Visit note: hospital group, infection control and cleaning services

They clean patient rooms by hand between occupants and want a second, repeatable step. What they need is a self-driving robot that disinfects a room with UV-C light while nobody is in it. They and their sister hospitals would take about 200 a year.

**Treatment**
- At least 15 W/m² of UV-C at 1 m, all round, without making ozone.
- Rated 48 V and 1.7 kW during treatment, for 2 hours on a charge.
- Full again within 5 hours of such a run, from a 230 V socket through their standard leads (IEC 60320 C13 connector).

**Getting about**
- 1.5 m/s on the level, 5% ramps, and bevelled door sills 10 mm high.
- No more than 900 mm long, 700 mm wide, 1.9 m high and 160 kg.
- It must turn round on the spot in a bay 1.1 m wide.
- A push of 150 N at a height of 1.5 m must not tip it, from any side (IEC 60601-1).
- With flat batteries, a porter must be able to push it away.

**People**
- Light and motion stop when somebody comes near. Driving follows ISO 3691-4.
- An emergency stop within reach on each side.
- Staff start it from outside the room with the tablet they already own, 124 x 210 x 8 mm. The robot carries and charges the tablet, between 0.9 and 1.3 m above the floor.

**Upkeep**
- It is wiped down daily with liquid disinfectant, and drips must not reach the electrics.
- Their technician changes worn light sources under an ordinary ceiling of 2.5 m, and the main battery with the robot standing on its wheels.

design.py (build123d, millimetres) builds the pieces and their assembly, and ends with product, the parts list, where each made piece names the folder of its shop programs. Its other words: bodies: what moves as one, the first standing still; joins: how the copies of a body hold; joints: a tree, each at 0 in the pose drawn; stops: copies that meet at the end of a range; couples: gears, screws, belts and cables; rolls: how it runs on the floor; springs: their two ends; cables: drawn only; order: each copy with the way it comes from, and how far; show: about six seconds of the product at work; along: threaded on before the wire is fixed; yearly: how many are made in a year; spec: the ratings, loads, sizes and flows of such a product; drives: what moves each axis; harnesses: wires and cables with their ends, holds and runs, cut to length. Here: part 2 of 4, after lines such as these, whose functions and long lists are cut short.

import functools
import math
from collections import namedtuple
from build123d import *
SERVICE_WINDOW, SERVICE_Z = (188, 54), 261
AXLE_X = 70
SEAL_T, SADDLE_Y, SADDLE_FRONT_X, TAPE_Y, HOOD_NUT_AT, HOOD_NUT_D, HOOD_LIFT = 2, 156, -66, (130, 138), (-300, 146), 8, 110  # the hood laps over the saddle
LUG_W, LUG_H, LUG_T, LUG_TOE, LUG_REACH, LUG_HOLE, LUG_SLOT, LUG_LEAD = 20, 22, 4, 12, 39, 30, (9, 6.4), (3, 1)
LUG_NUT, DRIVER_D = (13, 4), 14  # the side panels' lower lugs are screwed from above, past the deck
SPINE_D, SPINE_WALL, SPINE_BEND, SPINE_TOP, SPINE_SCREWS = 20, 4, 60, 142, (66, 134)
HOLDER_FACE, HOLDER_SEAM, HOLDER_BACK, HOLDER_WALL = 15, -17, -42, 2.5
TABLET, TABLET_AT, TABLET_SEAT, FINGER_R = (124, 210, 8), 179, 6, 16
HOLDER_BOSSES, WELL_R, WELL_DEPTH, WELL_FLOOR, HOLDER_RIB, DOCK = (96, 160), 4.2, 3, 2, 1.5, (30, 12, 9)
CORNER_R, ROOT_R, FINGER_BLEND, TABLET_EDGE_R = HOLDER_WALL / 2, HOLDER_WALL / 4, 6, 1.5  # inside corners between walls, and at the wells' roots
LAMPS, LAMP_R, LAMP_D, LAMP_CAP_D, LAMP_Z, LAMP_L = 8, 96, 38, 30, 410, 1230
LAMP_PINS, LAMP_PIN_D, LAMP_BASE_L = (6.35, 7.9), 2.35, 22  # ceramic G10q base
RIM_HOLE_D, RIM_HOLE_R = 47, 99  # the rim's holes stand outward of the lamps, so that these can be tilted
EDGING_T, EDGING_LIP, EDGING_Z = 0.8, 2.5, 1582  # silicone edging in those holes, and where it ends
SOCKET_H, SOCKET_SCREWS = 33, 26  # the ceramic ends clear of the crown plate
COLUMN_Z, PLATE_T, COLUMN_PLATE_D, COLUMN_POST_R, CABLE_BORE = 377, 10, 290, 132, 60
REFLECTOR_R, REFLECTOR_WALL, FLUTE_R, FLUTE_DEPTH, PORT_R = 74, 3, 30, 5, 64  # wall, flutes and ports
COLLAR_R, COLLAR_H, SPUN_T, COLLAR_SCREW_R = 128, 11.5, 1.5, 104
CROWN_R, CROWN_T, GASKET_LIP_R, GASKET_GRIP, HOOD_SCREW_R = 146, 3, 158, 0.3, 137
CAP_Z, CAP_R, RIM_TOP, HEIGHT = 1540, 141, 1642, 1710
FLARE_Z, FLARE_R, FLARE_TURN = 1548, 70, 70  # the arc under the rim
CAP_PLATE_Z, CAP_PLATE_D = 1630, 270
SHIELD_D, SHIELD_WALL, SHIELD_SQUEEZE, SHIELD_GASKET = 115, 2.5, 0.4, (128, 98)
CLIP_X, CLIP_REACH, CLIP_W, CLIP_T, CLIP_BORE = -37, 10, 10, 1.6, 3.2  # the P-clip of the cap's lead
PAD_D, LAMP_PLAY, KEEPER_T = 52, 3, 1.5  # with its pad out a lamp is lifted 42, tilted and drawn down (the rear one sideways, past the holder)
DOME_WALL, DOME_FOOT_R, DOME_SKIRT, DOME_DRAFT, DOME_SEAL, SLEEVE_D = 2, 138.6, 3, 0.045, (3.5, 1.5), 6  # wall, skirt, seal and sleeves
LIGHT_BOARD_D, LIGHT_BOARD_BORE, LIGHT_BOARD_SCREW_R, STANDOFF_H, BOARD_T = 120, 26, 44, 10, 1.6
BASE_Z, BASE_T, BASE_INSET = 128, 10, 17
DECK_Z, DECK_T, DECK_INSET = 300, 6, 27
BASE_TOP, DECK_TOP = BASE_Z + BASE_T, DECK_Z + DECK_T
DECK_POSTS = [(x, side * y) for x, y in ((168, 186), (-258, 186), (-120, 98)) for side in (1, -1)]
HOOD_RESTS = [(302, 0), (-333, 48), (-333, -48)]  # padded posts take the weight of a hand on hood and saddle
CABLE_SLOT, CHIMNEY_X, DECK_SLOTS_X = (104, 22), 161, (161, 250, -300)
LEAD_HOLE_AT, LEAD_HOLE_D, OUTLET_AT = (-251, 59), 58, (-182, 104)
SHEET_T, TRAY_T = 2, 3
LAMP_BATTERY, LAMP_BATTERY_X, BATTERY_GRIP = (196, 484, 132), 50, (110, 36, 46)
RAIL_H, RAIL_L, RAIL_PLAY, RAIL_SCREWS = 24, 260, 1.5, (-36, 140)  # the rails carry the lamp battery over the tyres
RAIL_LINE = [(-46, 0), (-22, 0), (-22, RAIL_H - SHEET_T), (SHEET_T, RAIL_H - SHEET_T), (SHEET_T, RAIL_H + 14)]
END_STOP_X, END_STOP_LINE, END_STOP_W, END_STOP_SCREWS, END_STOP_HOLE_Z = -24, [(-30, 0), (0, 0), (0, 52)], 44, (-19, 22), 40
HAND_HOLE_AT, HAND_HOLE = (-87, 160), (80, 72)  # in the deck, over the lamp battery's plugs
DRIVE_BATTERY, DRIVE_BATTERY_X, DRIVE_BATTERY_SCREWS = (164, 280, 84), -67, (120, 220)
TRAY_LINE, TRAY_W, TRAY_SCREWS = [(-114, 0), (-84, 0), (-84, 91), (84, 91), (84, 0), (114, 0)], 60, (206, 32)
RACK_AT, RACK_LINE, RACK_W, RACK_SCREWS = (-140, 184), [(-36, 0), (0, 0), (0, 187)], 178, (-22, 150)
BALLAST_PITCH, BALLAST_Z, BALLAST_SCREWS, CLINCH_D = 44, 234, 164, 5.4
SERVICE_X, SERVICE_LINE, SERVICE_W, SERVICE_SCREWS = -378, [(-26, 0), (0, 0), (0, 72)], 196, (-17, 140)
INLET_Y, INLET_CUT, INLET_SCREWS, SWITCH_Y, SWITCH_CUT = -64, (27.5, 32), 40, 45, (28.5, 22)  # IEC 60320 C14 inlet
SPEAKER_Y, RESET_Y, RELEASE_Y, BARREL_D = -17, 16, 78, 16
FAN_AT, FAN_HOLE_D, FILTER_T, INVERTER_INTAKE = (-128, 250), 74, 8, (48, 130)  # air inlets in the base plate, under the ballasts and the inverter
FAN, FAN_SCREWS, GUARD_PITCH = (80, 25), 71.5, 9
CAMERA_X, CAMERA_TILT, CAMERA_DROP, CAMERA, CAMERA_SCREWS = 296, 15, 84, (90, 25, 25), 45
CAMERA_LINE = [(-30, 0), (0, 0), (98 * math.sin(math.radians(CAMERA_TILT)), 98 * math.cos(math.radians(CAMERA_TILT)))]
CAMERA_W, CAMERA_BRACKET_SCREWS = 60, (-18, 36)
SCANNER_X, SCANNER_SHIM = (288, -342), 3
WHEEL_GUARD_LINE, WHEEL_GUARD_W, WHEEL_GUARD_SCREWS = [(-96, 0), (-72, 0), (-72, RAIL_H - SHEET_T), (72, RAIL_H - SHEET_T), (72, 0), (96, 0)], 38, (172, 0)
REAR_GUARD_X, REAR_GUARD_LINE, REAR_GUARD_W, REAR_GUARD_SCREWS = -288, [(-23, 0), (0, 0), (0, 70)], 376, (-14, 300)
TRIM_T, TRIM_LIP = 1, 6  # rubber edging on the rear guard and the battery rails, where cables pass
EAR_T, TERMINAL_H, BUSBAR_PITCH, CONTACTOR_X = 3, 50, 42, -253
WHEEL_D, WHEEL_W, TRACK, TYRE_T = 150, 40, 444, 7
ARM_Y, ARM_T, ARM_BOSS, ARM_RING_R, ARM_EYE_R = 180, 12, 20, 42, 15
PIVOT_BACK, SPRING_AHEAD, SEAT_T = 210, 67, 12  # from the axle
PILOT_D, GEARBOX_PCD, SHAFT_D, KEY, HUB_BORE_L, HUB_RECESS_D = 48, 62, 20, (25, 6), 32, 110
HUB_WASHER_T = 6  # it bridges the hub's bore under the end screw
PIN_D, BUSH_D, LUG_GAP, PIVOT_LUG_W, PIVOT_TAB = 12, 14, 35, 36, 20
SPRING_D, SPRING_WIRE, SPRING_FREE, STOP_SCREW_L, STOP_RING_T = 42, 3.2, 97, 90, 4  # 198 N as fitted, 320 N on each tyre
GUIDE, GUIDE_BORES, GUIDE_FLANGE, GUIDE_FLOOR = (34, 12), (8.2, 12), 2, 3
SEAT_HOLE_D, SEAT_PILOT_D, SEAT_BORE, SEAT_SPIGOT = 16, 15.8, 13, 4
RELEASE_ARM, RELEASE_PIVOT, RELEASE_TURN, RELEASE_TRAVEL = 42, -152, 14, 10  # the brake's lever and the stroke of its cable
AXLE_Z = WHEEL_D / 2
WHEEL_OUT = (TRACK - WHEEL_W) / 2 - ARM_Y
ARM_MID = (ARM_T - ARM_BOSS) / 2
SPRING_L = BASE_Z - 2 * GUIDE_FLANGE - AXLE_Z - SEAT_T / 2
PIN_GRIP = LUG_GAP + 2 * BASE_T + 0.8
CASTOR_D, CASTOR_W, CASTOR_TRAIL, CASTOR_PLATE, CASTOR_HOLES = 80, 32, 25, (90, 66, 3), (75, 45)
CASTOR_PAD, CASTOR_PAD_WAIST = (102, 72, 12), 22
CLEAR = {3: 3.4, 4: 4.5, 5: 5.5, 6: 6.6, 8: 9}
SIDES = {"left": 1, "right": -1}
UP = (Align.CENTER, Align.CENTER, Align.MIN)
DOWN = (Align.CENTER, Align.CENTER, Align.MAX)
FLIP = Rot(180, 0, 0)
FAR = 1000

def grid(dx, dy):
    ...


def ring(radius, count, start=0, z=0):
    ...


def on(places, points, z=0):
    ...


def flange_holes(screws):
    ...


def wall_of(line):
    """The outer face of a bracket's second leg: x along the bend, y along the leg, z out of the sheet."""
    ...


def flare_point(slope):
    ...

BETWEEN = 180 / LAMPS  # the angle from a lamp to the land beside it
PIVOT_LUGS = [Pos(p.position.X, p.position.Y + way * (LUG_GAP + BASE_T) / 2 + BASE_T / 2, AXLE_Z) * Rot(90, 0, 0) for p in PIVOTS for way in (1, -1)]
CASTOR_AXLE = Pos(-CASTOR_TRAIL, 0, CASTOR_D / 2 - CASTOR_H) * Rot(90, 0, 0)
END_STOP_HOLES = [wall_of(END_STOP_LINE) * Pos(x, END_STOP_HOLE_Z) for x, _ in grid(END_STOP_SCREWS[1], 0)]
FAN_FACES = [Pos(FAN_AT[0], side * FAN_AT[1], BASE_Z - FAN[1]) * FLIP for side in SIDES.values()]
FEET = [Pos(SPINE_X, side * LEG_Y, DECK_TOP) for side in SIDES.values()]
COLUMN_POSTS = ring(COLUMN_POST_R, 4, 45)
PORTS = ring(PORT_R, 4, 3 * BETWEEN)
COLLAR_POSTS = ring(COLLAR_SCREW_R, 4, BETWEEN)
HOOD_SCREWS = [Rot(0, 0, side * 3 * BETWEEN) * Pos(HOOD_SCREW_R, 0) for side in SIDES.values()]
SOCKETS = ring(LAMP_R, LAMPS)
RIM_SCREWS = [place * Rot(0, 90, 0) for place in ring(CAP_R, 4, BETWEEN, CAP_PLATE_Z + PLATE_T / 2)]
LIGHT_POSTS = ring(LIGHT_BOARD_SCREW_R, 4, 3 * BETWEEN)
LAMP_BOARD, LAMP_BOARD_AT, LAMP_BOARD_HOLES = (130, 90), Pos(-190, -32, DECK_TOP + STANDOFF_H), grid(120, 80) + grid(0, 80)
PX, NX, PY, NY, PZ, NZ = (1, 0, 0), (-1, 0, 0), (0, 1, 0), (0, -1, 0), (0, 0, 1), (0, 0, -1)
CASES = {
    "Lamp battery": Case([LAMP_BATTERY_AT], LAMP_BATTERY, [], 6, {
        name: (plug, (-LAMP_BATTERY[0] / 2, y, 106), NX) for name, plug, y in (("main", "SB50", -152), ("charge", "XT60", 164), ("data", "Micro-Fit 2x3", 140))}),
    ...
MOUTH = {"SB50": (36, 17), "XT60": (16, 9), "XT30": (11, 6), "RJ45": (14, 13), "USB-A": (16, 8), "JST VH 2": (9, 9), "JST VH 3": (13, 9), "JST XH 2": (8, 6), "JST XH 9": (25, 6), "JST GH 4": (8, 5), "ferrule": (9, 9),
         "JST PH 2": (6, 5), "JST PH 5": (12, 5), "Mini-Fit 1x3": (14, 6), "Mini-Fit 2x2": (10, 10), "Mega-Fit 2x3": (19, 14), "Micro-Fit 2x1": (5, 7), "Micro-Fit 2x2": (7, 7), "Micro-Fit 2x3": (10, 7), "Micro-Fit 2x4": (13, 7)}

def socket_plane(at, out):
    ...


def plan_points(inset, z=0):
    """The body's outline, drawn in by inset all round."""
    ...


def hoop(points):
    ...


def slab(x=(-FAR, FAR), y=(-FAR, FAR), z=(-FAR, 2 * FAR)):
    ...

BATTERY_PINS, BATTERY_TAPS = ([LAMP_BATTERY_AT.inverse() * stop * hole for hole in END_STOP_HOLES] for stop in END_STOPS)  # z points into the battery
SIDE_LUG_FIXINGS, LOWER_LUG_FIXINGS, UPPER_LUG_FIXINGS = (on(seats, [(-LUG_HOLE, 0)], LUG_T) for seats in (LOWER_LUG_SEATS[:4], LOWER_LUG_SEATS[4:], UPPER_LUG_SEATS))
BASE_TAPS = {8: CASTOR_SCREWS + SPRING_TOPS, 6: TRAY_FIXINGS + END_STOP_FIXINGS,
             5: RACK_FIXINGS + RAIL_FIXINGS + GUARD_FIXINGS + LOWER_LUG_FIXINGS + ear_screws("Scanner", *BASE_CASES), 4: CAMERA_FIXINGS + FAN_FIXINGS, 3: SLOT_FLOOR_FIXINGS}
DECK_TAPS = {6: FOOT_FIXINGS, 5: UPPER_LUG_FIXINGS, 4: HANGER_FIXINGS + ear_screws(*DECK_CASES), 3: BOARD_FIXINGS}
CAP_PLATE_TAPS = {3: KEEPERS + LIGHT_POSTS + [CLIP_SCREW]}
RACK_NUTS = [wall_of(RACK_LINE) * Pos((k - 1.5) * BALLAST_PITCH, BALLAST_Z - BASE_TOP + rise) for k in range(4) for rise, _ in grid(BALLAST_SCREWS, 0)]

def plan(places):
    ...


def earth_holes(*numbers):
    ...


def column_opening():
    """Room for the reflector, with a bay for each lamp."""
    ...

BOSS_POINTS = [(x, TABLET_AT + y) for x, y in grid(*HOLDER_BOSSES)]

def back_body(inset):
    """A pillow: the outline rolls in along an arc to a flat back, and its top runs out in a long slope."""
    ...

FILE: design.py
def make_holder_back():
    top = TABLET_SEAT - 2 * HOLDER_WALL
    with BuildPart() as back:
        add(back_body(0))
        add(back_body(HOLDER_WALL), mode=Mode.SUBTRACT)
        with BuildPart():  # bosses
            with Locations([(x, y, top) for x, y in BOSS_POINTS]):
                Cone(3.5, 2.9, top - HOLDER_BACK - 1.5, align=DOWN)
                Cone(1, 1.2, 14, align=DOWN, mode=Mode.SUBTRACT)
            add(slab(z=(HOLDER_SEAM - 1, -FAR)) - back_body(HOLDER_WALL / 3), mode=Mode.SUBTRACT)
    return back.part


# ---- Lamp column and cap

def reflector_sketch():
    """A tube with a flute behind each lamp and four screw ports."""
    with BuildSketch() as section:
        for inset, mode in ((0, Mode.ADD), (REFLECTOR_WALL, Mode.SUBTRACT)):
            with BuildSketch(mode=mode):
                Circle(REFLECTOR_R - inset)
                with PolarLocations(REFLECTOR_R - FLUTE_DEPTH + FLUTE_R, LAMPS):
                    Circle(FLUTE_R + inset, mode=Mode.SUBTRACT)
        with Locations([port * Pos(1.5, 0) for port in PORTS]):
            RectangleRounded(15, 11, 3)
        with Locations(PORTS):
            Circle(2.5, mode=Mode.SUBTRACT)
    return section.sketch


REFLECTOR_L, PORT_THREAD = CAP_Z - COLUMN_Z - PLATE_T, 20


def make_reflector():
    with BuildPart() as reflector:
        extrude(reflector_sketch(), amount=REFLECTOR_L)
        with Locations((0, 0, 0), (0, 0, REFLECTOR_L)), Locations(PORTS):
            Cylinder(3, 2 * PORT_THREAD, mode=Mode.SUBTRACT)
    return reflector.part


def make_column_plate():
    with BuildPart() as plate:
        with BuildSketch():
            Circle(COLUMN_PLATE_D / 2)
            Circle(CABLE_BORE / 2, mode=Mode.SUBTRACT)
            for places, d in ((COLUMN_POSTS, CLEAR[8]), (PORTS, CLEAR[6]), (SOCKETS, 16), (on(SOCKETS, grid(0, SOCKET_SCREWS)), CLEAR[3]), (COLLAR_POSTS, 4), (earth_holes(6), CLEAR[5])):
                with Locations(places):
                    Circle(d / 2, mode=Mode.SUBTRACT)
        extrude(amount=PLATE_T)
    return plate.part


def make_crown_plate():
    """It carries gasket, collar and hood, so that no plastic comes near a lamp"""
    with BuildPart() as plate:
        with BuildSketch():
            Circle(CROWN_R)
            Circle(REFLECTOR_R + 1, mode=Mode.SUBTRACT)
            for places, d in ((SOCKETS, LAMP_CAP_D + 4), (COLLAR_POSTS, CLEAR[4]), (HOOD_SCREWS, CLINCH_D)):
                with Locations(places):
                    Circle(d / 2, mode=Mode.SUBTRACT)
        extrude(amount=CROWN_T)
    return plate.part


def make_crown_gasket():
    """It closes round the reflector and each lamp's base; its lip leads liquid onto the saddle"""
    with BuildPart() as gasket:
        with BuildSketch():
            Circle(GASKET_LIP_R)
            Rectangle(FAR, 2 * COLLAR_R, align=(Align.MAX, Align.CENTER), mode=Mode.INTERSECT)
            Circle(CROWN_R)
            add(Face(reflector_sketch().face().outer_wire().offset_2d(-GASKET_GRIP)), mode=Mode.SUBTRACT)
            for places, d in ((SOCKETS, LAMP_CAP_D - 2 * GASKET_GRIP), (COLLAR_POSTS, 8), (HOOD_SCREWS, CLEAR[4])):
                with Locations(places):
                    Circle(d / 2, mode=Mode.SUBTRACT)
        extrude(amount=SEAL_T)
    return gasket.part


def make_cap_plate():
    with BuildPart() as plate:
        with BuildSketch():
            Circle(CAP_PLATE_D / 2)
            Circle(CABLE_BORE / 2, mode=Mode.SUBTRACT)
            for places, d in ((PORTS, CLEAR[6]), (SOCKETS, PAD_D), (CAP_PLATE_TAPS[3], 3)):
                with Locations(places):
                    Circle(d / 2, mode=Mode.SUBTRACT)
        extrude(amount=PLATE_T)
        with Locations([Pos(0, 0, -CAP_PLATE_Z) * screw * Pos(0, 0, CAP_PLATE_D / 2 - CAP_R) for screw in RIM_SCREWS]):
            Hole(1.5, 8)
            Hole(1.25, 11)
    return plate.part


def spun_shell(line):
    """Sheet revolved about z, on the inner side of its outer line."""
    with BuildPart() as shell:
        with BuildSketch(Plane.XZ):
            make_face(line.offset_2d(SPUN_T, side=Side.LEFT).edges())
        revolve(axis=Axis.Z)
    return shell.part


def collar_line():
    """Drawn upside down, as on its mandrel."""
    with BuildLine() as line:
        FilletPolyline((CABLE_BORE / 2, 0), (COLLAR_R - 4, 0), (COLLAR_R, COLLAR_H - 0.6), radius=6)
    return line.wire()


def make_collar():
    with BuildPart() as collar:
        add(spun_shell(collar_line()))
        extrude(column_opening(), amount=COLLAR_H, both=True, mode=Mode.SUBTRACT)
        with Locations(COLLAR_POSTS):
            Hole(CLEAR[4] / 2)
    return collar.part


def cap_line():
    start, end = ((r, z - CAP_Z) for r, z in (flare_point(0), flare_point(FLARE_TURN)))
    with BuildLine() as line:
        FilletPolyline((CABLE_BORE / 2, 0), (REFLECTOR_R, 0), start, radius=4)
        flare = TangentArc(start, end, tangent=(0, 1))
        corner = flare @ 1 + (flare % 1) * ((CAP_R - end[0]) / (flare % 1).X)
        FilletPolyline(end, corner, (CAP_R, RIM_TOP - CAP_Z), radius=4)
    return line.wire()


def make_cap_rim():
    with BuildPart() as rim:
        add(spun_shell(cap_line()))
        with PolarLocations(RIM_HOLE_R, LAMPS):
            Hole(RIM_HOLE_D / 2)
        with Locations(PORTS):
            Hole(CLEAR[6] / 2)
        with Locations((0, 0, -CAP_Z)), Locations(RIM_SCREWS):
            Cylinder((SLEEVE_D + 0.5) / 2, 8, mode=Mode.SUBTRACT)
    return rim.part


def make_rim_edging():
    """A soft U on the sheet's edge, wherever a tilted lamp could touch it"""
    with BuildPart() as edging:
        for grow, radius, mode in ((EDGING_T, RIM_HOLE_D / 2 - EDGING_T, Mode.ADD), (0, RIM_HOLE_D / 2, Mode.SUBTRACT)):
            with BuildPart(mode=mode):
                with BuildSketch(Plane.XZ):
                    make_face(cap_line().offset_2d(SPUN_T, side=Side.LEFT).edges())
                    if grow:
                        offset(amount=grow)
                revolve(axis=Axis.Z)
                with Locations((-RIM_HOLE_R, 0)):
                    Hole(radius)
        with Locations((-RIM_HOLE_R, 0, EDGING_Z - CAP_Z)):
            Cylinder(RIM_HOLE_D / 2 + EDGING_LIP, FAR, align=UP, mode=Mode.INTERSECT)
    return edging.part


def make_cap_shield():
    """It stands between the cap posts, shades the lead from the lamps and keeps liquid out of the reflector"""
    return tube(SHIELD_D, SHIELD_D - 2 * SHIELD_WALL, POSTS["cap"][1] - SEAL_T + SHIELD_SQUEEZE)


def make_shield_gasket():
    with BuildPart() as gasket:
        add(tube(*SHIELD_GASKET, SEAL_T))
        with Locations(PORTS):
            Hole(POSTS["cap"][0] / 2)
    return gasket.part


def make_dome_seal():
    """An L profile stuck round the dome: its stem is squeezed inside the rim, and its head sheds over the rim's edge"""
    inner, outer = DOME_FOOT_R - DOME_DRAFT * (RIM_TOP - CAP_PLATE_Z) - GASKET_GRIP, CAP_R - SPUN_T
    stem, head = DOME_SEAL
    with BuildPart() as seal:
        with BuildSketch(Plane.XZ):
            Polygon((inner, head), (inner + GASKET_GRIP, -stem), (outer, -stem), (outer, 0), (CAP_R, 0), (CAP_R, head / 3), align=None)
        revolve(axis=Axis.Z)
    return seal.part


def dome_solid(inset, foot=DOME_SKIRT):
    """The dome over its drafted skirt; z = 0 is level with the cap plate's underside."""
    shoulder, top = RIM_TOP - CAP_PLATE_Z + 7, HEIGHT - CAP_PLATE_Z
    with BuildPart() as dome:
        with BuildSketch(Plane.XZ) as half:
            corner = (DOME_FOOT_R - inset - DOME_DRAFT * shoulder, shoulder - 0.4 * inset)
            with BuildLine():
                Polyline((0, top - inset), (0, -foot), (DOME_FOOT_R - inset + DOME_DRAFT * foot, -foot), corner)
                TangentArc((0, top - inset), corner, tangent=(1, 0))
            make_face()
            fillet(half.vertices().sort_by_distance(corner)[0], 12 - inset)
        revolve(axis=Axis.Z)
    return dome.part


def make_dome():
    with BuildPart() as dome:
        add(dome_solid(0))
        add(dome_solid(DOME_WALL), mode=Mode.SUBTRACT)
        with Locations((0, 0, -CAP_PLATE_Z)), Locations(RIM_SCREWS):
            Hole((SLEEVE_D + 0.5) / 2, 8)
    return dome.part


def tube(outer, bore, length):
    with BuildPart() as sleeve:
        Cylinder(outer / 2, length, align=UP)
        Hole(bore / 2)
    return sleeve.part


def make_lamp_pad():
    """It hangs by its flange in the cap plate and steadies the lamp's top"""
    with BuildPart() as pad:
        Cylinder(PAD_D / 2 - 0.3, PLATE_T - LAMP_PLAY, align=DOWN)
        Cylinder(PAD_D / 2 + 2, LAMP_PLAY, align=UP)
        Hole(LAMP_CAP_D / 2 + 0.5)
    return pad.part


def make_lamp_keeper():
    """A bar over two lamps and their pads: a lamp can grow, but its pins can't leave the socket"""
    with BuildPart() as keeper:
        with BuildSketch():
            SlotCenterToCenter(2 * LAMP_R * math.sin(math.radians(BETWEEN)), 14, rotation=90)
            Circle(CLEAR[3] / 2, mode=Mode.SUBTRACT)
        extrude(amount=KEEPER_T)
    return keeper.part


POSTS = {"deck": (25, DECK_Z - BASE_TOP, 8), "column": (20, COLUMN_Z - DECK_TOP, 8), "cap": (12, CAP_PLATE_Z - CAP_Z - SPUN_T, 6)}  # diameter, length, thread
POST_THREAD, POST_DRILL = 18, 23


def post(d, length, thread):
    with BuildPart() as rod:
        Cylinder(d / 2, length, align=UP)
        chamfer(rod.edges().filter_by(GeomType.CIRCLE), 0.5)
        with Locations(FLIP, Pos(0, 0, length)):
            Hole(thread / 2, POST_THREAD)
            Hole({6: 5, 8: 6.8}[thread] / 2, POST_DRILL)
    return rod.part


def make_deck_post():
    return post(*POSTS["deck"])


def make_column_post():
    return post(*POSTS["column"])


def make_cap_post():
    return post(*POSTS["cap"])


# ---- Chassis

def make_base_plate():
    with BuildPart() as plate:
        with BuildSketch():
            add(Face(hoop(plan_points(BASE_INSET))))
            with Locations([(AXLE_X, side * (TRACK / 2 + 25)) for side in SIDES.values()]):  # wheel bays
                RectangleRounded(136, 100, 8, mode=Mode.SUBTRACT)
            with Locations((CHIMNEY_X, 0)):
                SlotOverall(*CABLE_SLOT, rotation=90, mode=Mode.SUBTRACT)
            with Locations(LEAD_HOLE_AT):
                Circle(LEAD_HOLE_D / 2, mode=Mode.SUBTRACT)
            with Locations([(x, y - BASE_T / 2) for x, y in plan(PIVOT_LUGS)]):
                Rectangle(PIVOT_TAB + 0.4, BASE_T + 0.4, mode=Mode.SUBTRACT)
            with Locations(plan(FAN_FACES)):
                Circle(FAN_HOLE_D / 2, mode=Mode.SUBTRACT)
            with Locations(plan(CASES["Inverter"].places)):
                RectangleRounded(*INVERTER_INTAKE, 8, mode=Mode.SUBTRACT)
            with Locations(earth_holes(4, 5) + plan(SIDE_LUG_FIXINGS)):
                Circle(CLEAR[5] / 2, mode=Mode.SUBTRACT)
            with Locations(DECK_POSTS):
                Circle(CLEAR[8] / 2, mode=Mode.SUBTRACT)
            for d, places in BASE_TAPS.items():
                with Locations(plan(places)):
                    Circle(d / 2, mode=Mode.SUBTRACT)
        extrude(amount=BASE_T)
    return plate.part


def make_deck():
    with BuildPart() as deck:
        with BuildSketch():
            add(Face(hoop(plan_points(DECK_INSET))))
            with Locations([(RACK_AT[0], side * (RACK_AT[1] + 66)) for side in SIDES.values()]):  # bays for the ballasts
                RectangleRounded(RACK_W + 8, 140, 4, mode=Mode.SUBTRACT)
            with Locations([(HAND_HOLE_AT[0], side * HAND_HOLE_AT[1]) for side in SIDES.values()]):
                RectangleRounded(*HAND_HOLE, 10, mode=Mode.SUBTRACT)
            with Locations([Pos(0, 0, LUG_T - BASE_Z) * screw * Pos(DRIVER_D / 2, 0) for screw in SIDE_LUG_FIXINGS]):  # notches for a driver
                SlotCenterToCenter(DRIVER_D, DRIVER_D, mode=Mode.SUBTRACT)
            with Locations([(x, 0) for x in DECK_SLOTS_X]):
                SlotOverall(*CABLE_SLOT, rotation=90, mode=Mode.SUBTRACT)
            with Locations([(OUTLET_AT[0], side * OUTLET_AT[1]) for side in SIDES.values()]):
                Circle(18, mode=Mode.SUBTRACT)
            with Locations(plan(FEET)):
                Circle(SPINE_D / 2 - SPINE_WALL, mode=Mode.SUBTRACT)
            with Locations(earth_holes(1, 2, 3)):
                Circle(CLEAR[5] / 2, mode=Mode.SUBTRACT)
            with Locations(DECK_POSTS + HOOD_RESTS + plan(COLUMN_POSTS)):
                Circle(CLEAR[8] / 2, mode=Mode.SUBTRACT)
            for d, places in DECK_TAPS.items():
                with Locations(plan(places)):
                    Circle(d / 2, mode=Mode.SUBTRACT)
        extrude(amount=DECK_T)
    return deck.part


def make_castor_pad():
    """It packs a castor down to the floor; its waist clears the screw of a deck post"""
    with BuildPart() as pad:
        with BuildSketch():
            RectangleRounded(*CASTOR_PAD[:2], 12)
            with Locations(grid(0, CASTOR_PAD[1])):
                Circle(CASTOR_PAD_WAIST, mode=Mode.SUBTRACT)
            with Locations(grid(*CASTOR_HOLES)):
                Circle(CLEAR[8] / 2, mode=Mode.SUBTRACT)
        extrude(amount=CASTOR_PAD[2])
    return pad.part


def make_pivot_lug():
    with BuildPart() as lug:
        with BuildSketch():
            Circle(PIVOT_LUG_W / 2)
            Rectangle(PIVOT_LUG_W, BASE_Z - AXLE_Z, align=(Align.CENTER, Align.MIN))
            Rectangle(PIVOT_TAB, BASE_TOP - 1 - AXLE_Z, align=(Align.CENTER, Align.MIN))
            Circle(PIN_D / 2, mode=Mode.SUBTRACT)
        extrude(amount=BASE_T)
    return lug.part


def bent_strip(line, thickness, width):
    """Sheet on the left of a line in XZ, bent with an inside radius of one thickness."""
    points = [Vector(p) for p in line]
    normals = [Vector(PZ).cross(b - a).normalized() for a, b in zip(points, points[1:])]
    pairs = list(zip(normals[:1] + normals, normals + normals[-1:]))
    others = [p + (a + b) * (thickness / (1 + a.dot(b))) for p, (a, b) in zip(points, pairs)]
    with BuildPart() as strip:
        with BuildSketch(Plane.XZ) as section:
            Polygon(*points, *others[::-1], align=None)
            for point, other, (a, b) in list(zip(points, others, pairs))[1:-1]:
                inside, outside = (other, point) if a.cross(b).Z > 0 else (point, other)
                fillet(section.vertices().sort_by_distance(inside)[0], thickness)
                fillet(section.vertices().sort_by_distance(outside)[0], 2 * thickness)
        extrude(amount=width / 2, both=True)
    return strip.part


def make_battery_tray():
    """One under each end of the drive battery; the release cables enter between them and cross its lid"""
    with BuildPart() as tray:
        add(bent_strip(TRAY_LINE, TRAY_T, TRAY_W))
        with Locations(grid(*TRAY_SCREWS) + grid(DRIVE_BATTERY_SCREWS[0], 0)):
            Hole(CLEAR[6] / 2)
    return tray.part


def bracket(line, width, screws, d, thickness=SHEET_T):
    with BuildPart() as angle:
        add(bent_strip(line, thickness, width))
        with Locations(flange_holes(screws)):
            Hole(CLEAR[d] / 2)
    return angle.part


def make_ballast_rack():
    with BuildPart() as rack:
        add(bracket(RACK_LINE, RACK_W, RACK_SCREWS, 5))
        with Locations(RACK_NUTS):
            Hole(CLINCH_D / 2, SHEET_T)
    return rack.part


def make_wheel_guard():
    """It keeps a finger in the front slot from the tyre, and bears the lamp battery level with the rails"""
    with BuildPart() as guard:
        add(bent_strip(WHEEL_GUARD_LINE, SHEET_T, WHEEL_GUARD_W))
        with Locations(grid(*WHEEL_GUARD_SCREWS)):
            Hole(CLEAR[5] / 2)
    return guard.part


def make_rear_guard():
    """It keeps a hand in the rear slot from the busbars"""
    return bracket(REAR_GUARD_LINE, REAR_GUARD_W, REAR_GUARD_SCREWS, 5)


def make_guard_edging():
    """A rubber U over the rear guard's upper and side edges"""
    half, top = REAR_GUARD_W / 2, REAR_GUARD_LINE[2][1]
    with BuildPart() as edging:
        add(slab((-SHEET_T - TRIM_T, TRIM_T), (-half - TRIM_T, half + TRIM_T), (TRIM_LIP, top + TRIM_T)))
        add(slab((-SHEET_T, 0), (-half, half), (0, top)), mode=Mode.SUBTRACT)
        add(slab(y=(TRIM_LIP - half, half - TRIM_LIP), z=(0, top - TRIM_LIP)), mode=Mode.SUBTRACT)
    return edging.part


def make_service_panel():
    with BuildPart() as panel:
        add(bracket(SERVICE_LINE, SERVICE_W, SERVICE_SCREWS, 4))
        with Locations([(SERVICE_X - x, y) for x, y in earth_holes(1)]):
            Hole(CLEAR[5] / 2)
        with BuildSketch(wall_of(SERVICE_LINE) * Pos(0, DECK_Z - SERVICE_Z)):
            with Locations((INLET_Y, 0)):
                RectangleRounded(*INLET_CUT, 2)
                with Locations(grid(INLET_SCREWS, 0)):
                    Circle(CLEAR[3] / 2)
            with Locations((SWITCH_Y, 0)):
                Rectangle(SWITCH_CUT[0] + 0.2, SWITCH_CUT[1])
            with Locations((RESET_Y, 0), (RELEASE_Y, 0)):
                Circle(BARREL_D / 2 + 0.1)
            with Locations((SPEAKER_Y, 0)), Locations([Pos(0, 0)] + ring(7, 6) + ring(14, 12)):  # speaker grille
                Circle(2.25)
        extrude(amount=-SHEET_T, mode=Mode.SUBTRACT)
    return panel.part


def make_battery_rail():
    """The lamp battery slides on its ledge, along its lip"""
    return bracket(RAIL_LINE, RAIL_L, RAIL_SCREWS, 5)


def make_rail_edging():
    """A rubber angle on the rail's lip, folded over its ends; the side toward the battery stays free"""
    half, (lip, top) = RAIL_L / 2, RAIL_LINE[-1]
    with BuildPart() as edging:
        add(slab((0, lip + TRIM_T), (-half - TRIM_T, half + TRIM_T), (RAIL_H - SHEET_T, top + TRIM_T)))
        add(slab((-1, lip), (-half, half), (0, top)), mode=Mode.SUBTRACT)
    return edging.part


def make_battery_stop():
    """The left one takes the lamp battery's two pins; the right one is screwed to it"""
    with BuildPart() as angle:
        add(bracket(END_STOP_LINE, END_STOP_W, END_STOP_SCREWS, 6, TRAY_T))
        with Locations(END_STOP_HOLES):
            Hole(CLEAR[6] / 2, TRAY_T)
    return angle.part


def make_camera_bracket():
    with BuildPart() as angle:
        add(bracket(CAMERA_LINE, CAMERA_W, CAMERA_BRACKET_SCREWS, 4))
        with BuildSketch(wall_of(CAMERA_LINE) * Pos(0, CAMERA_DROP)):
            RectangleRounded(22, 14, 3)
            with Locations(grid(CAMERA_SCREWS, 0)):
                Circle(CLEAR[3] / 2)
        extrude(amount=-SHEET_T, mode=Mode.SUBTRACT)
    return angle.part


def make_scanner_shim():
    with BuildPart() as shim:
        with BuildSketch():
            RectangleRounded(58, 134, 6)
            with Locations(CASES["Scanner"].holes):
                Circle(3, mode=Mode.SUBTRACT)
        extrude(amount=SCANNER_SHIM)
    return shim.part


def make_busbar():
    with BuildPart() as bar:
        with BuildSketch():
            SlotCenterToCenter(BUSBAR_PITCH, 15, rotation=90)
            with Locations(grid(0, BUSBAR_PITCH)):
                Circle(CLEAR[6] / 2, mode=Mode.SUBTRACT)
        extrude(amount=SHEET_T)
    return bar.part


# ---- Drives

ARM_STEP_X = (-ARM_RING_R - 1, ARM_RING_R + 1)  # between these the arm is thinned to take the gearbox


def arm_sketch():
    slope = math.asin((ARM_RING_R - ARM_EYE_R) / PIVOT_BACK)
    with BuildSketch() as outline:
        ring_at, eye_at = ((x - r * math.sin(slope), r * math.cos(slope)) for x, r in ((0, ARM_RING_R), (-PIVOT_BACK, ARM_EYE_R)))
        with BuildLine():
            for side in SIDES.values():
                Line((ring_at[0], side * ring_at[1]), (eye_at[0], side * eye_at[1]))
            ThreePointArc(ring_at, (ARM_RING_R, 0), (ring_at[0], -ring_at[1]))
            ThreePointArc(eye_at, (-PIVOT_BACK - ARM_EYE_R, 0), (eye_at[0], -eye_at[1]))
        make_face()
        Rectangle(SPRING_AHEAD + 14, SEAT_T, align=(Align.MIN, Align.CENTER))  # spring seat
        fillet([v for v in outline.vertices() if 0 < v.X < ARM_RING_R], 4.5)
    return outline.sketch


def make_swing_arm():
    with BuildPart() as arm:
        extrude(Plane.XY.offset(-ARM_BOSS) * arm_sketch(), amount=ARM_BOSS + ARM_T, dir=PZ)
        add(slab(x=ARM_STEP_X, z=(0, -FAR)), mode=Mode.SUBTRACT)
        with Locations(FLIP):
            CounterSinkHole(PILOT_D / 2, PILOT_D / 2 + 0.5, counter_sink_angle=90)
        with Locations(ring(GEARBOX_PCD / 2, 4, 45)):
            Hole(CLEAR[6] / 2)
        with Locations((-PIVOT_BACK, 0)):
            Hole(BUSH_D / 2)
        with Locations(Pos(SPRING_AHEAD, 0, ARM_MID) * Rot(90, 0, 0)):
            Hole(SEAT_HOLE_D / 2)
    return arm.part


PIN_HEAD, PIN_GROOVE, PIN_TAIL, PIN_PLAY = (18, 3), (9, 1.2), 3, 0.04

def make_pivot_pin():
    with BuildPart() as pin:
        Cylinder((PIN_D - PIN_PLAY) / 2, PIN_GRIP + PIN_GROOVE[1] + PIN_TAIL, align=UP)
        chamfer(pin.edges().sort_by(Axis.Z)[-1], 0.8)
        Cylinder(PIN_HEAD[0] / 2, PIN_HEAD[1], align=DOWN)
        with Locations((0, 0, PIN_GRIP)):
            add(tube(PIN_HEAD[0], *PIN_GROOVE), mode=Mode.SUBTRACT)
    return pin.part


def make_wheel_spring():
    return tube(SPRING_D, SPRING_D - 2 * SPRING_WIRE, SPRING_L)


def make_spring_guide():
    """The stop screw's shoulder clamps it under the base plate, and it keeps the spring on its seat"""
    with BuildPart() as guide:
        Cylinder(GUIDE[0] / 2, GUIDE[1], align=UP)
        chamfer(guide.edges().sort_by(Axis.Z)[-1], 2)
        Cylinder(SPRING_D / 2, GUIDE_FLANGE, align=UP)
        with Locations((0, 0, GUIDE[1])):
            CounterBoreHole(GUIDE_BORES[0] / 2, GUIDE_BORES[1] / 2, GUIDE[1] - GUIDE_FLOOR)
    return guide.part


def make_spring_seat():
    """Its pilot stands in the swing arm, and its spigot centres the spring's foot"""
    with BuildPart() as seat:
        Cylinder(GUIDE[0] / 2, GUIDE_FLANGE + SEAT_SPIGOT, align=UP)
        chamfer(seat.edges().sort_by(Axis.Z)[-1], 1)
        Cylinder(SPRING_D / 2, GUIDE_FLANGE, align=UP)
        Cylinder(SEAT_PILOT_D / 2, SEAT_SPIGOT, align=DOWN)
        chamfer(seat.edges().sort_by(Axis.Z)[0], 0.5)
        Hole(SEAT_BORE / 2)
    return seat.part


def make_stop_ring():
    return tube(20, 9.4, STOP_RING_T)


HUB_D, KEYWAY_TO = WHEEL_D - 2 * TYRE_T, SHAFT_D / 2 + 2.8  # DIN 6885 keyway


def make_wheel_hub():
    with BuildPart() as hub:
        Cylinder(HUB_D / 2, WHEEL_W, align=UP)
        with Locations((0, 0, WHEEL_W)):
            Hole(HUB_RECESS_D / 2, WHEEL_W - HUB_BORE_L)
        with Locations(FLIP):
            CounterSinkHole(SHAFT_D / 2, SHAFT_D / 2 + 0.5, counter_sink_angle=90)
        Box(KEYWAY_TO, KEY[1], HUB_BORE_L, align=(Align.MIN, Align.CENTER, Align.MIN), mode=Mode.SUBTRACT)
    return hub.part


def make_tyre():
    with BuildPart() as tyre:
        with BuildSketch(Plane.XZ) as section:
            with BuildLine():
                Polyline((WHEEL_D / 2 - 1.5, 0), (HUB_D / 2, 0), (HUB_D / 2, WHEEL_W), (WHEEL_D / 2 - 1.5, WHEEL_W))
                ThreePointArc((WHEEL_D / 2 - 1.5, 0), (WHEEL_D / 2, WHEEL_W / 2), (WHEEL_D / 2 - 1.5, WHEEL_W))
            make_face()
            fillet(section.vertices().group_by(Axis.X)[-1], 2)
        revolve(axis=Axis.Z)
    return tyre.part


def make_hub_washer():
    return tube(34, CLEAR[8], HUB_WASHER_T)


# ---- Bought units

def stack(*steps):
    """A round body along z from (diameter, from, to) steps."""
    with BuildPart() as body:
        for d, z0, z1 in steps:
            with Locations((0, 0, z0)):
                Cylinder(d / 2, z1 - z0, align=UP)
    return body.part


GEARBOX_END, MOTOR_END, BRAKE_END, ENCODER_END = -62, -130, -159, -172  # along the axle from the flange
MOTOR_GLAND, BRAKE_GLAND, ENCODER_GLAND = (37, 0, -120), (32, 0, -146), (26, 0, -165)


def make_gearbox():
    with BuildPart() as housing:
        add(stack((74, GEARBOX_END, 0), (PILOT_D - 0.03, 0, 16)))
        chamfer(housing.edges().sort_by(Axis.Z)[-1], 0.8)
        add(stack((42, -22, 16), (58, -56, -22), (14, GEARBOX_END, -56)), mode=Mode.SUBTRACT)
        with Locations((0, 0, -10)):
            add(tube(44, 37, 7))  # shoulder between the bearings
        with Locations(ring(GEARBOX_PCD / 2, 4, 45)):
            Cylinder(3, 12, align=DOWN, mode=Mode.SUBTRACT)
    return housing.part


def make_key():
    with BuildPart() as key:
        with BuildSketch(Plane.YZ.offset(SHAFT_D / 2 - 3.5)), Locations((0, WHEEL_OUT + HUB_BORE_L / 2 - 1)):
            SlotOverall(*KEY, rotation=90)
        extrude(amount=KEY[1])
    return key.part


SHAFT_END = WHEEL_OUT + HUB_BORE_L - 1


def make_output_shaft():
    with BuildPart() as shaft:
        add(stack((54, -53, -24), (25, -24, -22), (SHAFT_D, -22, 17), (26, 17, WHEEL_OUT), (SHAFT_D - 0.02, WHEEL_OUT, SHAFT_END)))  # planet carrier, journal, collar, wheel seat
        chamfer(shaft.edges().sort_by(Axis.Z)[-1], 0.8)
        add(stack((12, -53, -36), (8, SHAFT_END - 19, SHAFT_END)), mode=Mode.SUBTRACT)
        add(make_key(), mode=Mode.SUBTRACT)
    return shaft.part


def make_motor_stator():
    with BuildPart() as stator:
        add(stack((70, MOTOR_END, GEARBOX_END)))
        with Locations((0, 0, -92)), PolarLocations(35, 18):
            Box(4, 4, 40, mode=Mode.SUBTRACT)  # cooling grooves
        with Locations(Pos(*MOTOR_GLAND) * Rot(0, 90, 0)):
            Cylinder(7, 10, align=DOWN)
        add(stack((38, -121, -71), (22, -128, -64), (12, MOTOR_END, GEARBOX_END)), mode=Mode.SUBTRACT)
    return stator.part


def make_motor_rotor():
    return stack((8, -168, -55), (11, -121, -71), (36, -117, -75), (10, -55, -38))  # shaft, shoulders, magnets, sun pinion


def make_brake():
    with BuildPart() as brake:
        add(stack((56, BRAKE_END, MOTOR_END)))
        with Locations(Pos(*BRAKE_GLAND) * Rot(0, 90, 0)):
            Cylinder(4.5, 6, align=DOWN)
        with Locations((0, 0, RELEASE_PIVOT)):
            Cylinder(2.5, 70, rotation=(90, 0, 0))  # the release lever's pins
        with Locations((4 - RELEASE_ARM, 0, MOTOR_END)):
            Box(22, 12, 4, align=DOWN)  # stop for the cable's sheath
        with Locations((-RELEASE_ARM, 0, MOTOR_END)):
            Hole(1.25, 4)
        add(stack((44, MOTOR_END - 5.4, MOTOR_END), (12, BRAKE_END, MOTOR_END)), mode=Mode.SUBTRACT)
    return brake.part


def make_brake_lever():
    """The brake's hand release: a yoke that draws the armature off the disc."""
    with BuildPart() as lever:
        with BuildSketch(Plane.XY.offset(RELEASE_PIVOT)):
            Circle(34)
            Circle(31, mode=Mode.SUBTRACT)
            with Locations((6, 0)):
                Rectangle(FAR, FAR, align=(Align.MAX, Align.CENTER), mode=Mode.INTERSECT)
        extrude(amount=4.5, both=True)
        with Locations((3 - RELEASE_ARM, 0, RELEASE_PIVOT)):
            Box(14, 10, 3)
        with Locations((0, 0, RELEASE_PIVOT)):
            Cylinder(2.55, 80, rotation=(90, 0, 0), mode=Mode.SUBTRACT)
        with Locations((-RELEASE_ARM, 0, RELEASE_PIVOT)):
            Cylinder(1, 4, mode=Mode.SUBTRACT)
    return lever.part


def make_encoder():
    with BuildPart() as encoder:
        add(stack((44, ENCODER_END, BRAKE_END)))
        with Locations(Pos(*ENCODER_GLAND) * Rot(0, 90, 0)):
            Cylinder(4.5, 6, align=DOWN)
        add(stack((10, ENCODER_END + 2, BRAKE_END)), mode=Mode.SUBTRACT)
    return encoder.part


def make_pivot_bush():
    with BuildPart() as bush:
        add(stack((BUSH_D + 0.04, -11, 0), (20, 0, 1)))
        chamfer(bush.edges().sort_by(Axis.Z)[0], 0.4)
        Hole(PIN_D / 2 + 0.02)
    return bush.part


CASTOR_RACE, CASTOR_HUB, CASTOR_BOLT, CASTOR_SHEET = (60, 10), 38, 10, 2.5
CASTOR_CROWN = -CASTOR_PLATE[2] - CASTOR_RACE[1]


def make_castor_plate():
    rivet = CASTOR_CROWN - CASTOR_SHEET - 0.2
    with BuildPart() as plate:
        with BuildSketch():
            RectangleRounded(*CASTOR_PLATE[:2], 7.5)
            with Locations(grid(*CASTOR_HOLES)):
                Circle(CLEAR[8] / 2, mode=Mode.SUBTRACT)
        extrude(amount=-CASTOR_PLATE[2])
        with Locations((0, 0, -CASTOR_PLATE[2])):  # upper ball race
            Cone(0.46 * CASTOR_RACE[0], 0.36 * CASTOR_RACE[0], 0.45 * CASTOR_RACE[1], align=DOWN)
        Cylinder(CASTOR_BOLT / 2 + 1, -rivet, align=DOWN)  # king pin, riveted under the fork
        with Locations((0, 0, rivet)):
            Cone(6, 9, 3, align=DOWN)
        Cylinder(8, CASTOR_PLATE[2], mode=Mode.SUBTRACT)
    return plate.part


def make_castor_fork():
    outside = CASTOR_HUB / 2 + CASTOR_SHEET
    with BuildPart() as fork:
        with BuildSketch(Plane.YZ), Locations((0, CASTOR_CROWN - BASE_Z)):  # bent sheet: a crown and two legs
            RectangleRounded(2 * outside, 2 * BASE_Z, 2.5 * CASTOR_SHEET)
            RectangleRounded(CASTOR_HUB, 2 * (BASE_Z - CASTOR_SHEET), 1.5 * CASTOR_SHEET, mode=Mode.SUBTRACT)
        extrude(amount=CASTOR_D, both=True)
        with BuildSketch(Plane.XZ):
            with Locations((-CASTOR_TRAIL, CASTOR_AXLE.position.Z)):
                Circle(1.3 * CASTOR_BOLT)
            with Locations((0, CASTOR_CROWN - CASTOR_RACE[1] / 2)):
                Rectangle(*CASTOR_RACE)
            make_hull()
        extrude(amount=CASTOR_D, both=True, mode=Mode.INTERSECT)
        with Locations((0, 0, CASTOR_CROWN)):  # lower ball race
            Cone(CASTOR_RACE[0] / 2, 0.46 * CASTOR_RACE[0], CASTOR_RACE[1] / 2, align=UP)
            Cylinder(CASTOR_BOLT / 2 + 1.1, 3 * CASTOR_RACE[1], mode=Mode.SUBTRACT)
        with Locations(CASTOR_AXLE, CASTOR_AXLE * FLIP):  # axle bolt with head and nut
            Cylinder(CASTOR_BOLT / 2, outside + 8, align=UP)
            add(hex_socket(16, outside + 6.5, 6.5))
    return fork.part


def make_castor_wheel():
    with BuildPart() as wheel:
        with Locations(CASTOR_AXLE):
            Cylinder(CASTOR_D / 2, CASTOR_W)
            fillet(wheel.edges().filter_by(GeomType.CIRCLE), 0.16 * CASTOR_W)
            with Locations((0, 0, CASTOR_W / 2), (0, 0, -CASTOR_W / 2)):  # the rim lies in from the tread
                Cylinder(0.38 * CASTOR_D, 0.06 * CASTOR_W, mode=Mode.SUBTRACT)
                Cylinder(0.33 * CASTOR_D, 0.6 * CASTOR_W, mode=Mode.SUBTRACT)
            Cylinder(CASTOR_BOLT + 1, CASTOR_HUB - 0.4)
            Hole(CASTOR_BOLT / 2 + 0.1)
    return wheel.part


def make_case(name, fins=0):
    """A bought unit in its case, with mounting ears, sockets and cooling grooves."""
    case = CASES[name]
    length, width, height = case.size
    with BuildPart() as unit:
        with BuildSketch():
            RectangleRounded(length, width, 4)
        extrude(amount=height)
        chamfer(unit.edges().group_by(Axis.Z)[-1], 1)
        if case.holes:
            with BuildSketch(), Locations(case.holes):
                RectangleRounded(case.screw + 12, case.screw + 12, 2)
            extrude(amount=EAR_T)
            with Locations(case.holes):
                Hole(CLEAR[case.screw] / 2)
        if fins:
            with Locations((0, 0, height)), GridLocations(0, 8, 1, fins):
                Box(length, 4, 6, mode=Mode.SUBTRACT)
        for plug, at, out in case.sockets.values():
            if plug in MOUTH:
                with Locations(socket_plane(at, out)):
                    Box(*MOUTH[plug], 2, align=DOWN, mode=Mode.SUBTRACT)
    return unit.part


def make_lamp_battery():
    """With hood, right panel and right stop off and its three plugs pulled, it slides out to the right, over the tyre."""
    with BuildPart() as battery:
        add(make_case("Lamp battery"))
        chamfer(battery.edges().group_by(Axis.Z)[0], 2)
        with Locations([(0, y, 0.6 * LAMP_BATTERY[2]) for _, y in grid(0, LAMP_BATTERY[1] - BATTERY_GRIP[1])]):  # a sunk handle in each end
            Box(*BATTERY_GRIP, mode=Mode.SUBTRACT)
        with Locations([(0, y, 0.6 * LAMP_BATTERY[2]) for _, y in grid(0, LAMP_BATTERY[1] - 12)]):
            Cylinder(4, BATTERY_GRIP[0], rotation=(0, 90, 0))
        with Locations(BATTERY_PINS):
            Cylinder(3, TRAY_T + 1, align=DOWN)
            with Locations((0, 0, -TRAY_T - 1)):
                Cone(1, 3, 6, align=DOWN)
        with Locations(BATTERY_TAPS):
            Cylinder(3, 12, align=UP, mode=Mode.SUBTRACT)
    return battery.part


def make_inverter():
    """Its own fan draws through its floor and blows out of its rear face, away from the battery."""
    with BuildPart() as inverter:
        add(make_case("Inverter"))
        with GridLocations(0, 8, 1, 15):
            Box(INVERTER_INTAKE[0] - 4, 5, 6, mode=Mode.SUBTRACT)
        with Locations((-CASES["Inverter"].size[0] / 2, 0, 94)), GridLocations(0, 8, 1, 25):
            Box(6, 5, 44, mode=Mode.SUBTRACT)
    return inverter.part


def make_scanner():
    case = CASES["Scanner"]
    with BuildPart() as scanner:
        add(make_case("Scanner"))
        with Locations((6, 0, case.size[2])):
            Cone(32, 36, 38, align=UP)  # optics hood
        with Locations((6, 0, case.size[2] + 38)):
            Cylinder(37, 8, align=UP)
        with Locations((-40, 0, case.size[2] - 1)):
            Box(20, 52, 31, align=UP)  # system plug
    return scanner.part


def make_studded_case(name):
    with BuildPart() as unit:
        add(make_case(name))
        with Locations([(x, y, TERMINAL_H) for x, y in grid(0, 22)]):
            Cylinder(3, 11, align=UP)
    return unit.part


DRIVE_BATTERY_SOCKETS = {name: (plug, (-DRIVE_BATTERY[0] / 2, y, 74), NX) for name, plug, y in (("logic", "JST VH 2", -18), ("main", "XT60", 4), ("data", "Micro-Fit 2x3", 25), ("charge", "XT30", 44))}


def make_drive_battery():
    with BuildPart() as battery:
        Box(*DRIVE_BATTERY, align=UP)
        chamfer(battery.edges(), 2)
        with Locations(grid(*DRIVE_BATTERY_SCREWS)):
            Hole(3, 12)
        for plug, at, out in DRIVE_BATTERY_SOCKETS.values():
            with Locations(socket_plane(at, out)):
                Box(*MOUTH[plug], 2, align=DOWN, mode=Mode.SUBTRACT)
    return battery.part


def make_depth_camera():
    with BuildPart() as camera:
        with BuildSketch():
            SlotOverall(*CAMERA[:2])
        extrude(amount=CAMERA[2])
        fillet(camera.edges().group_by(Axis.Z)[-1], 2)
        with Locations([(x, 0, CAMERA[2]) for x in (-30, -15, 5, 30)]):
            Hole(4.5, 1)
        with Locations(grid(CAMERA_SCREWS, 0)):
            Hole(1.5, 6)
        Box(12, 6.5, 4, mode=Mode.SUBTRACT)  # USB-C
    return camera.part


def make_fan():
    """Frame, rotor and guard as one piece"""
    with BuildPart() as fan:
        with BuildSketch():
            RectangleRounded(FAN[0], FAN[0], 4)
            Circle(FAN[0] / 2 - 2, mode=Mode.SUBTRACT)
            Circle(16)
            with Locations(grid(FAN_SCREWS, FAN_SCREWS)):
                Circle(4.3 / 2, mode=Mode.SUBTRACT)
        extrude(amount=-FAN[1])
        with Locations([place * Rot(40, 0, 0) for place in ring(26, 7, z=-FAN[1] / 2)]):
            Box(25, 16, 1.2)
        with Locations((0, 0, -FAN[1])), GridLocations(GUARD_PITCH, 0, 7, 1):  # finger guard
            Box(2, FAN[0], 1.5, align=UP)
    return fan.part


def make_fan_filter():
    """Frame, mat and snap-on grille as one piece"""
    with BuildPart() as guard:
        with BuildSketch():
            RectangleRounded(FAN[0], FAN[0], 4)
            Circle(FAN[0] / 2 - 2, mode=Mode.SUBTRACT)
            with GridLocations(GUARD_PITCH, 0, 7, 1):
                Rectangle(2, FAN[0])
            with Locations(grid(FAN_SCREWS, FAN_SCREWS)):
                Circle(CLEAR[4] / 2, mode=Mode.SUBTRACT)
        extrude(amount=FILTER_T)
    return guard.part


INLET_FLANGE, INLET_DEPTH, INLET_PINS = 3, 38, [(7, 3), (-7, 3), (0, 7)]  # live, neutral, earth


def make_inlet():
    """Its terminals lie potted in a closed, earthed can, which only the leads leave."""
    with BuildPart() as inlet:
        with BuildSketch():
            RectangleRounded(31, 36, 2)
            with Locations(grid(INLET_SCREWS, 0)):
                Circle(5)
            make_hull()
        extrude(amount=INLET_FLANGE)
        with BuildSketch():
            RectangleRounded(INLET_CUT[0] - 0.4, INLET_CUT[1] - 0.4, 2.3)
        extrude(amount=-INLET_DEPTH)
        with BuildSketch(Plane.XY.offset(INLET_FLANGE)), Locations((0, 5)):
            Polygon((-12.3, -8.3), (12.3, -8.3), (12.3, 3.3), (7.3, 8.3), (-7.3, 8.3), (-12.3, 3.3), align=None)
        extrude(amount=-16.5, mode=Mode.SUBTRACT)
        with Locations([(x, y, INLET_FLANGE - 1.5) for x, y in INLET_PINS]):
            Box(2, 4, 15.5, align=DOWN)
        with Locations([(x, y, INLET_FLANGE) for x, y in grid(INLET_SCREWS, 0)]):
            CounterSinkHole(CLEAR[3] / 2, 3.36, counter_sink_angle=90)
        with BuildSketch(Plane.XY.offset(INLET_FLANGE)), Locations((0, -10.2)):  # fuse drawer
            Rectangle(24, 8)
            Rectangle(23, 7, mode=Mode.SUBTRACT)
        extrude(amount=-1.5, mode=Mode.SUBTRACT)
    return inlet.part


SWITCH_RIM, SWITCH_DEPTH, SWITCH_TAB, SWITCH_POLES, SWITCH_THROW, ROCKER_TILT = (31, 25, 2.2), 17, 9, 11, 10, 8
ROCKER_PIVOT = Pos(0, 0, SWITCH_RIM[2] / 2)


def make_main_switch():
    end = SWITCH_CUT[0] / 2 - 0.2
    with BuildPart() as switch:
        Box(*SWITCH_RIM, align=UP)
        fillet(switch.edges().filter_by(Axis.Z), 1)
        chamfer(switch.edges().group_by(Axis.Z)[-1], 0.5)
        Box(SWITCH_CUT[0] - 0.3, SWITCH_CUT[1] - 0.3, SWITCH_DEPTH, align=DOWN)
        with BuildSketch(Plane.XZ):  # snap wedges
            Polygon((end, -0.8), (end + 0.75, -3.4), (end, -11), align=None)
            mirror(about=Plane.YZ)
        extrude(amount=4.8, both=True)
        Box(SWITCH_CUT[0] - 2.3, SWITCH_CUT[1] - 1.7, 11.2, mode=Mode.SUBTRACT)
        with Locations(ROCKER_PIVOT):
            Cylinder(0.65, SWITCH_CUT[1] - 0.8, rotation=(90, 0, 0), mode=Mode.SUBTRACT)
        with Locations([(x, y, -SWITCH_DEPTH) for x in (0, SWITCH_THROW) for _, y in grid(0, SWITCH_POLES)]):
            Box(0.8, 6.3, SWITCH_TAB, align=DOWN)
    return switch.part


def make_switch_rocker():
    """It stands at off."""
    half, dip = SWITCH_CUT[0] / 2 - 1.3, 1.4
    tip = dip + half * math.tan(math.radians(ROCKER_TILT))
    with BuildPart() as rocker:
        with BuildSketch(Plane.XZ), Locations(Pos(0, ROCKER_PIVOT.position.Z) * Rot(0, 0, ROCKER_TILT)):
            Circle(half)
            Polygon((0, dip), (-half, tip), (-half, -2), (half, -2), (half, tip), align=None, mode=Mode.INTERSECT)
        extrude(amount=SWITCH_CUT[1] / 2 - 1, both=True)
        with Locations(ROCKER_PIVOT):
            Cylinder(0.6, SWITCH_CUT[1] - 0.9, rotation=(90, 0, 0))
    return rocker.part


RESET_DEPTH, RESET_TRAVEL, BARREL_THREAD, RELEASE_DEPTH, RELEASE_STEM = 26, 2.5, 15, 44, 30


def make_reset_body():
    with BuildPart() as body:
        add(stack((18, 0, 2), (BARREL_D, -BARREL_THREAD, 0), (BARREL_D - 2, -RESET_DEPTH, 0)))
        chamfer(body.edges().sort_by(Axis.Z)[-1], 0.8)
        add(stack((12.2, -0.6 - RESET_TRAVEL, 2)), mode=Mode.SUBTRACT)
    return body.part


def make_barrel_nut():
    with BuildPart() as nut:
        add(hex_socket(18, -SHEET_T, 3))
        Cylinder(BARREL_D / 2, FAR, mode=Mode.SUBTRACT)
    return nut.part


def make_release_body():
    with BuildPart() as body:
        add(stack((20, 0, 3), (BARREL_D, -BARREL_THREAD, 0), (BARREL_D - 2, -RELEASE_DEPTH, 0)))
        chamfer(body.edges().sort_by(Axis.Z)[-1], 0.8)
        add(stack((8.2, -RELEASE_STEM, 3)), mode=Mode.SUBTRACT)
        with Locations(grid(6, 0)):
            Hole(1.25)
    return body.part


def make_release_knob():
    with BuildPart() as knob:
        add(stack((26, 13, 20)))
        fillet(knob.edges().filter_by(GeomType.CIRCLE), 2.5)
        add(stack((8, -RELEASE_STEM, 14)))
    return knob.part


def make_speaker():
    with BuildPart() as speaker:
        add(stack((40, -4, 0), (22, -16, -4)))
        Cone(9, 17, 3, align=DOWN, mode=Mode.SUBTRACT)
    return speaker.part


STOP_TRAVEL = 5


def make_stop_body():
    with BuildPart() as body:
        add(stack((46, 3, 14), (33, 0, 3), (22, -13, 0)))
        fillet(body.edges().sort_by(Axis.Z)[-1], 1.5)
        with Locations((0, 0, 7)):
            add(tube(48, 44, 1), mode=Mode.SUBTRACT)  # joint between bezel and shroud
        add(stack((18.3, -7, 14)), mode=Mode.SUBTRACT)
    return body.part


def make_stop_head():
    with BuildPart() as head:
        add(stack((54, 14.5, 22.5)))
        fillet(head.edges().sort_by(Axis.Z)[-1], 6)
        fillet(head.edges().sort_by(Axis.Z)[0], 1.5)
        add(stack((47, 14.5, 14.5 + STOP_TRAVEL)), mode=Mode.SUBTRACT)
        add(stack((18, STOP_TRAVEL - 7, 20)))
    return head.part


def make_stop_contacts():
    with BuildPart() as contacts:
        Box(29.5, 29.5, 6, align=DOWN)
        with GridLocations(10, 0, 2, 1):
            Box(9.7, 34, 24, align=DOWN)
        Box(12, 12, 30, align=DOWN)
        with Locations((0, 0, -30)):
            Box(*MOUTH["Micro-Fit 2x2"], 4, mode=Mode.SUBTRACT)
    return contacts.part


def make_lamp():
    """Single-ended: the two wires to the far filament run along the quartz and aren't drawn"""
    with BuildPart() as lamp:
        add(stack((LAMP_D, LAMP_BASE_L, LAMP_L - PLATE_T)))
        fillet(lamp.edges().filter_by(GeomType.CIRCLE), 2)
        add(stack((LAMP_CAP_D, 0, LAMP_L)))
        with Locations(grid(*LAMP_PINS)):
            Cylinder(LAMP_PIN_D / 2, 7.5, align=DOWN)
    return lamp.part


def make_lamp_socket():
    seat = LAMP_Z - COLUMN_Z - PLATE_T
    with BuildPart() as socket:
        Cylinder(LAMP_D / 2, SOCKET_H, align=UP)
        add(stack((LAMP_CAP_D + 0.4, seat, SOCKET_H)), mode=Mode.SUBTRACT)
        chamfer(socket.edges().group_by(Axis.Z)[-1], 1)
        with Locations([(x, y, seat) for x, y in grid(*LAMP_PINS)]):
            Hole(LAMP_PIN_D / 2, 9)
        with Locations(grid(0, SOCKET_SCREWS)):
            Hole(1.5, 9)
    return socket.part


def make_tablet():
    with BuildPart() as tablet:
        with BuildSketch():
            RectangleRounded(*TABLET[:2], 9)
        extrude(amount=TABLET[2])
        fillet(tablet.edges().group_by(Axis.Z)[0], TABLET_EDGE_R)
        with Locations((0, 0, TABLET[2])):
            Box(108, 172, 0.4, mode=Mode.SUBTRACT)
    return tablet.part


def make_tablet_dock():
    with BuildPart() as dock:
        Box(*DOCK, align=DOWN)
        with Locations((0, 0, -HOLDER_WALL)):
            Box(DOCK[0] + 14, DOCK[1] + 14, DOCK[2] - HOLDER_WALL, align=DOWN)
        with Locations((0, 0, -DOCK[2])):
            Box(*MOUTH["JST XH 2"], 4, mode=Mode.SUBTRACT)
    return dock.part


def make_lamp_board():
    with BuildPart() as board:
        with BuildSketch():
            Rectangle(*LAMP_BOARD)
            with Locations(LAMP_BOARD_HOLES):
                Circle(1.6, mode=Mode.SUBTRACT)
        extrude(amount=BOARD_T)
    return board.part


def make_light_board():
    with BuildPart() as board:
        add(tube(LIGHT_BOARD_D, LIGHT_BOARD_BORE, BOARD_T))
        with Locations(LIGHT_POSTS):
            Hole(1.6)
    return board.part


def make_grommet(plate):
    """Rubber edging round a cable slot; z = 0 is the underside of the plate."""
    with BuildPart() as grommet:
        for grow, z, height in ((6, -1.5, 1.5), (0, 0, plate), (6, plate, 1.5)):
            with BuildSketch(Plane.XY.offset(z)):
                SlotOverall(CABLE_SLOT[0] + grow, CABLE_SLOT[1] + grow, rotation=90)
                SlotOverall(CABLE_SLOT[0] - 3, CABLE_SLOT[1] - 3, rotation=90, mode=Mode.SUBTRACT)
            extrude(amount=height)
    return grommet.part


def make_lead_grommet():
    with BuildPart() as grommet:
        add(stack((LEAD_HOLE_D + 6, -1.5, 0), (LEAD_HOLE_D, 0, BASE_T), (LEAD_HOLE_D + 6, BASE_T, BASE_T + 1.5)))
        Hole(LEAD_HOLE_D / 2 - 1.5)
    return grommet.part


def make_lead_clip():
    """The lead runs along y through its eye."""
    with BuildPart() as clip:
        with BuildSketch(Plane.XZ):
            Rectangle(CLIP_REACH + CLIP_W / 2, CLIP_T, align=(Align.MAX, Align.MIN))
            with Locations((0, CLIP_T + CLIP_BORE / 2)):
                Circle(CLIP_T + CLIP_BORE / 2)
                Circle(CLIP_BORE / 2, mode=Mode.SUBTRACT)
        extrude(amount=CLIP_W / 2, both=True)
        with Locations((-CLIP_REACH, 0)):
            Hole(CLEAR[3] / 2)
    return clip.part


MOUNT_H = 5


def make_tie_mount():
    """Self-adhesive; the cable runs along x over its bridge."""
    with BuildPart() as mount:
        Box(13, 13, 1.5, align=UP)
        Box(9, 6, MOUNT_H, align=UP)
        with Locations((0, 0, 1.5)):
            Box(5, 6, 2, align=UP, mode=Mode.SUBTRACT)
    return mount.part


# ---- Standard parts

def hex_socket(across, top, depth):
    with BuildPart() as socket:
        with BuildSketch(Plane.XY.offset(top)):
            RegularPolygon(across / 2, 6, major_radius=False)
        extrude(amount=-depth)
    return socket.part


def make_cap_screw(d, length):
    head, key = {3: (5.5, 2.5), 4: (7, 3), 5: (8.5, 4), 6: (10, 5), 8: (13, 6)}[d]
    with BuildPart() as screw:
        add(stack((d, -length, 0), (head, 0, d)))
        add(hex_socket(key, d, 0.55 * d), mode=Mode.SUBTRACT)
    return screw.part


def make_button_screw(d, length):
    head, key = {3: (5.7, 2), 4: (7.6, 2.5), 5: (9.5, 3), 6: (10.5, 4), 8: (14, 5)}[d]
    with BuildPart() as screw:
        add(stack((d, -length, 0), (head, 0, 0.55 * d)))
        fillet(screw.edges().sort_by(Axis.Z)[-1], 0.45 * d)
        add(hex_socket(key, 0.55 * d, 0.35 * d), mode=Mode.SUBTRACT)
    return screw.part


def make_sunk_screw(d, length):
    with BuildPart() as screw:
        Cylinder(d / 2, length, align=DOWN)
        Cone(d / 2, 1.12 * d, 0.62 * d, align=DOWN)
        add(hex_socket(2, 0, 1.1), mode=Mode.SUBTRACT)
    return screw.part


def make_tapping_screw(d, length, head):
    with BuildPart() as screw:
        add(stack((d, -length, 0), (head, 0, 2.4)))
        with Locations(Pos(0, 0, 2.4), Pos(0, 0, 2.4) * Rot(0, 0, 90)):
            Box(3, 0.7, 3, mode=Mode.SUBTRACT)
    return screw.part


def make_stop_screw():
    with BuildPart() as screw:
        add(stack((8, -13, 0), (10, 0, STOP_SCREW_L), (16, STOP_SCREW_L, STOP_SCREW_L + 7)))
        add(hex_socket(5, STOP_SCREW_L + 7, 4), mode=Mode.SUBTRACT)
    return screw.part


NUTS = {3: (5.5, 4), 5: (8, 4.7), 6: (10, 5.2)}


def make_nut(d):
    across, height = NUTS[d]
    with BuildPart() as nut:
        add(hex_socket(across, height, height))
        Hole(d / 2)
    return nut.part


def make_lug_nut():
    with BuildPart() as nut:
        Box(LUG_NUT[0], *LUG_NUT, align=UP)
        Hole(2.5)
    return nut.part
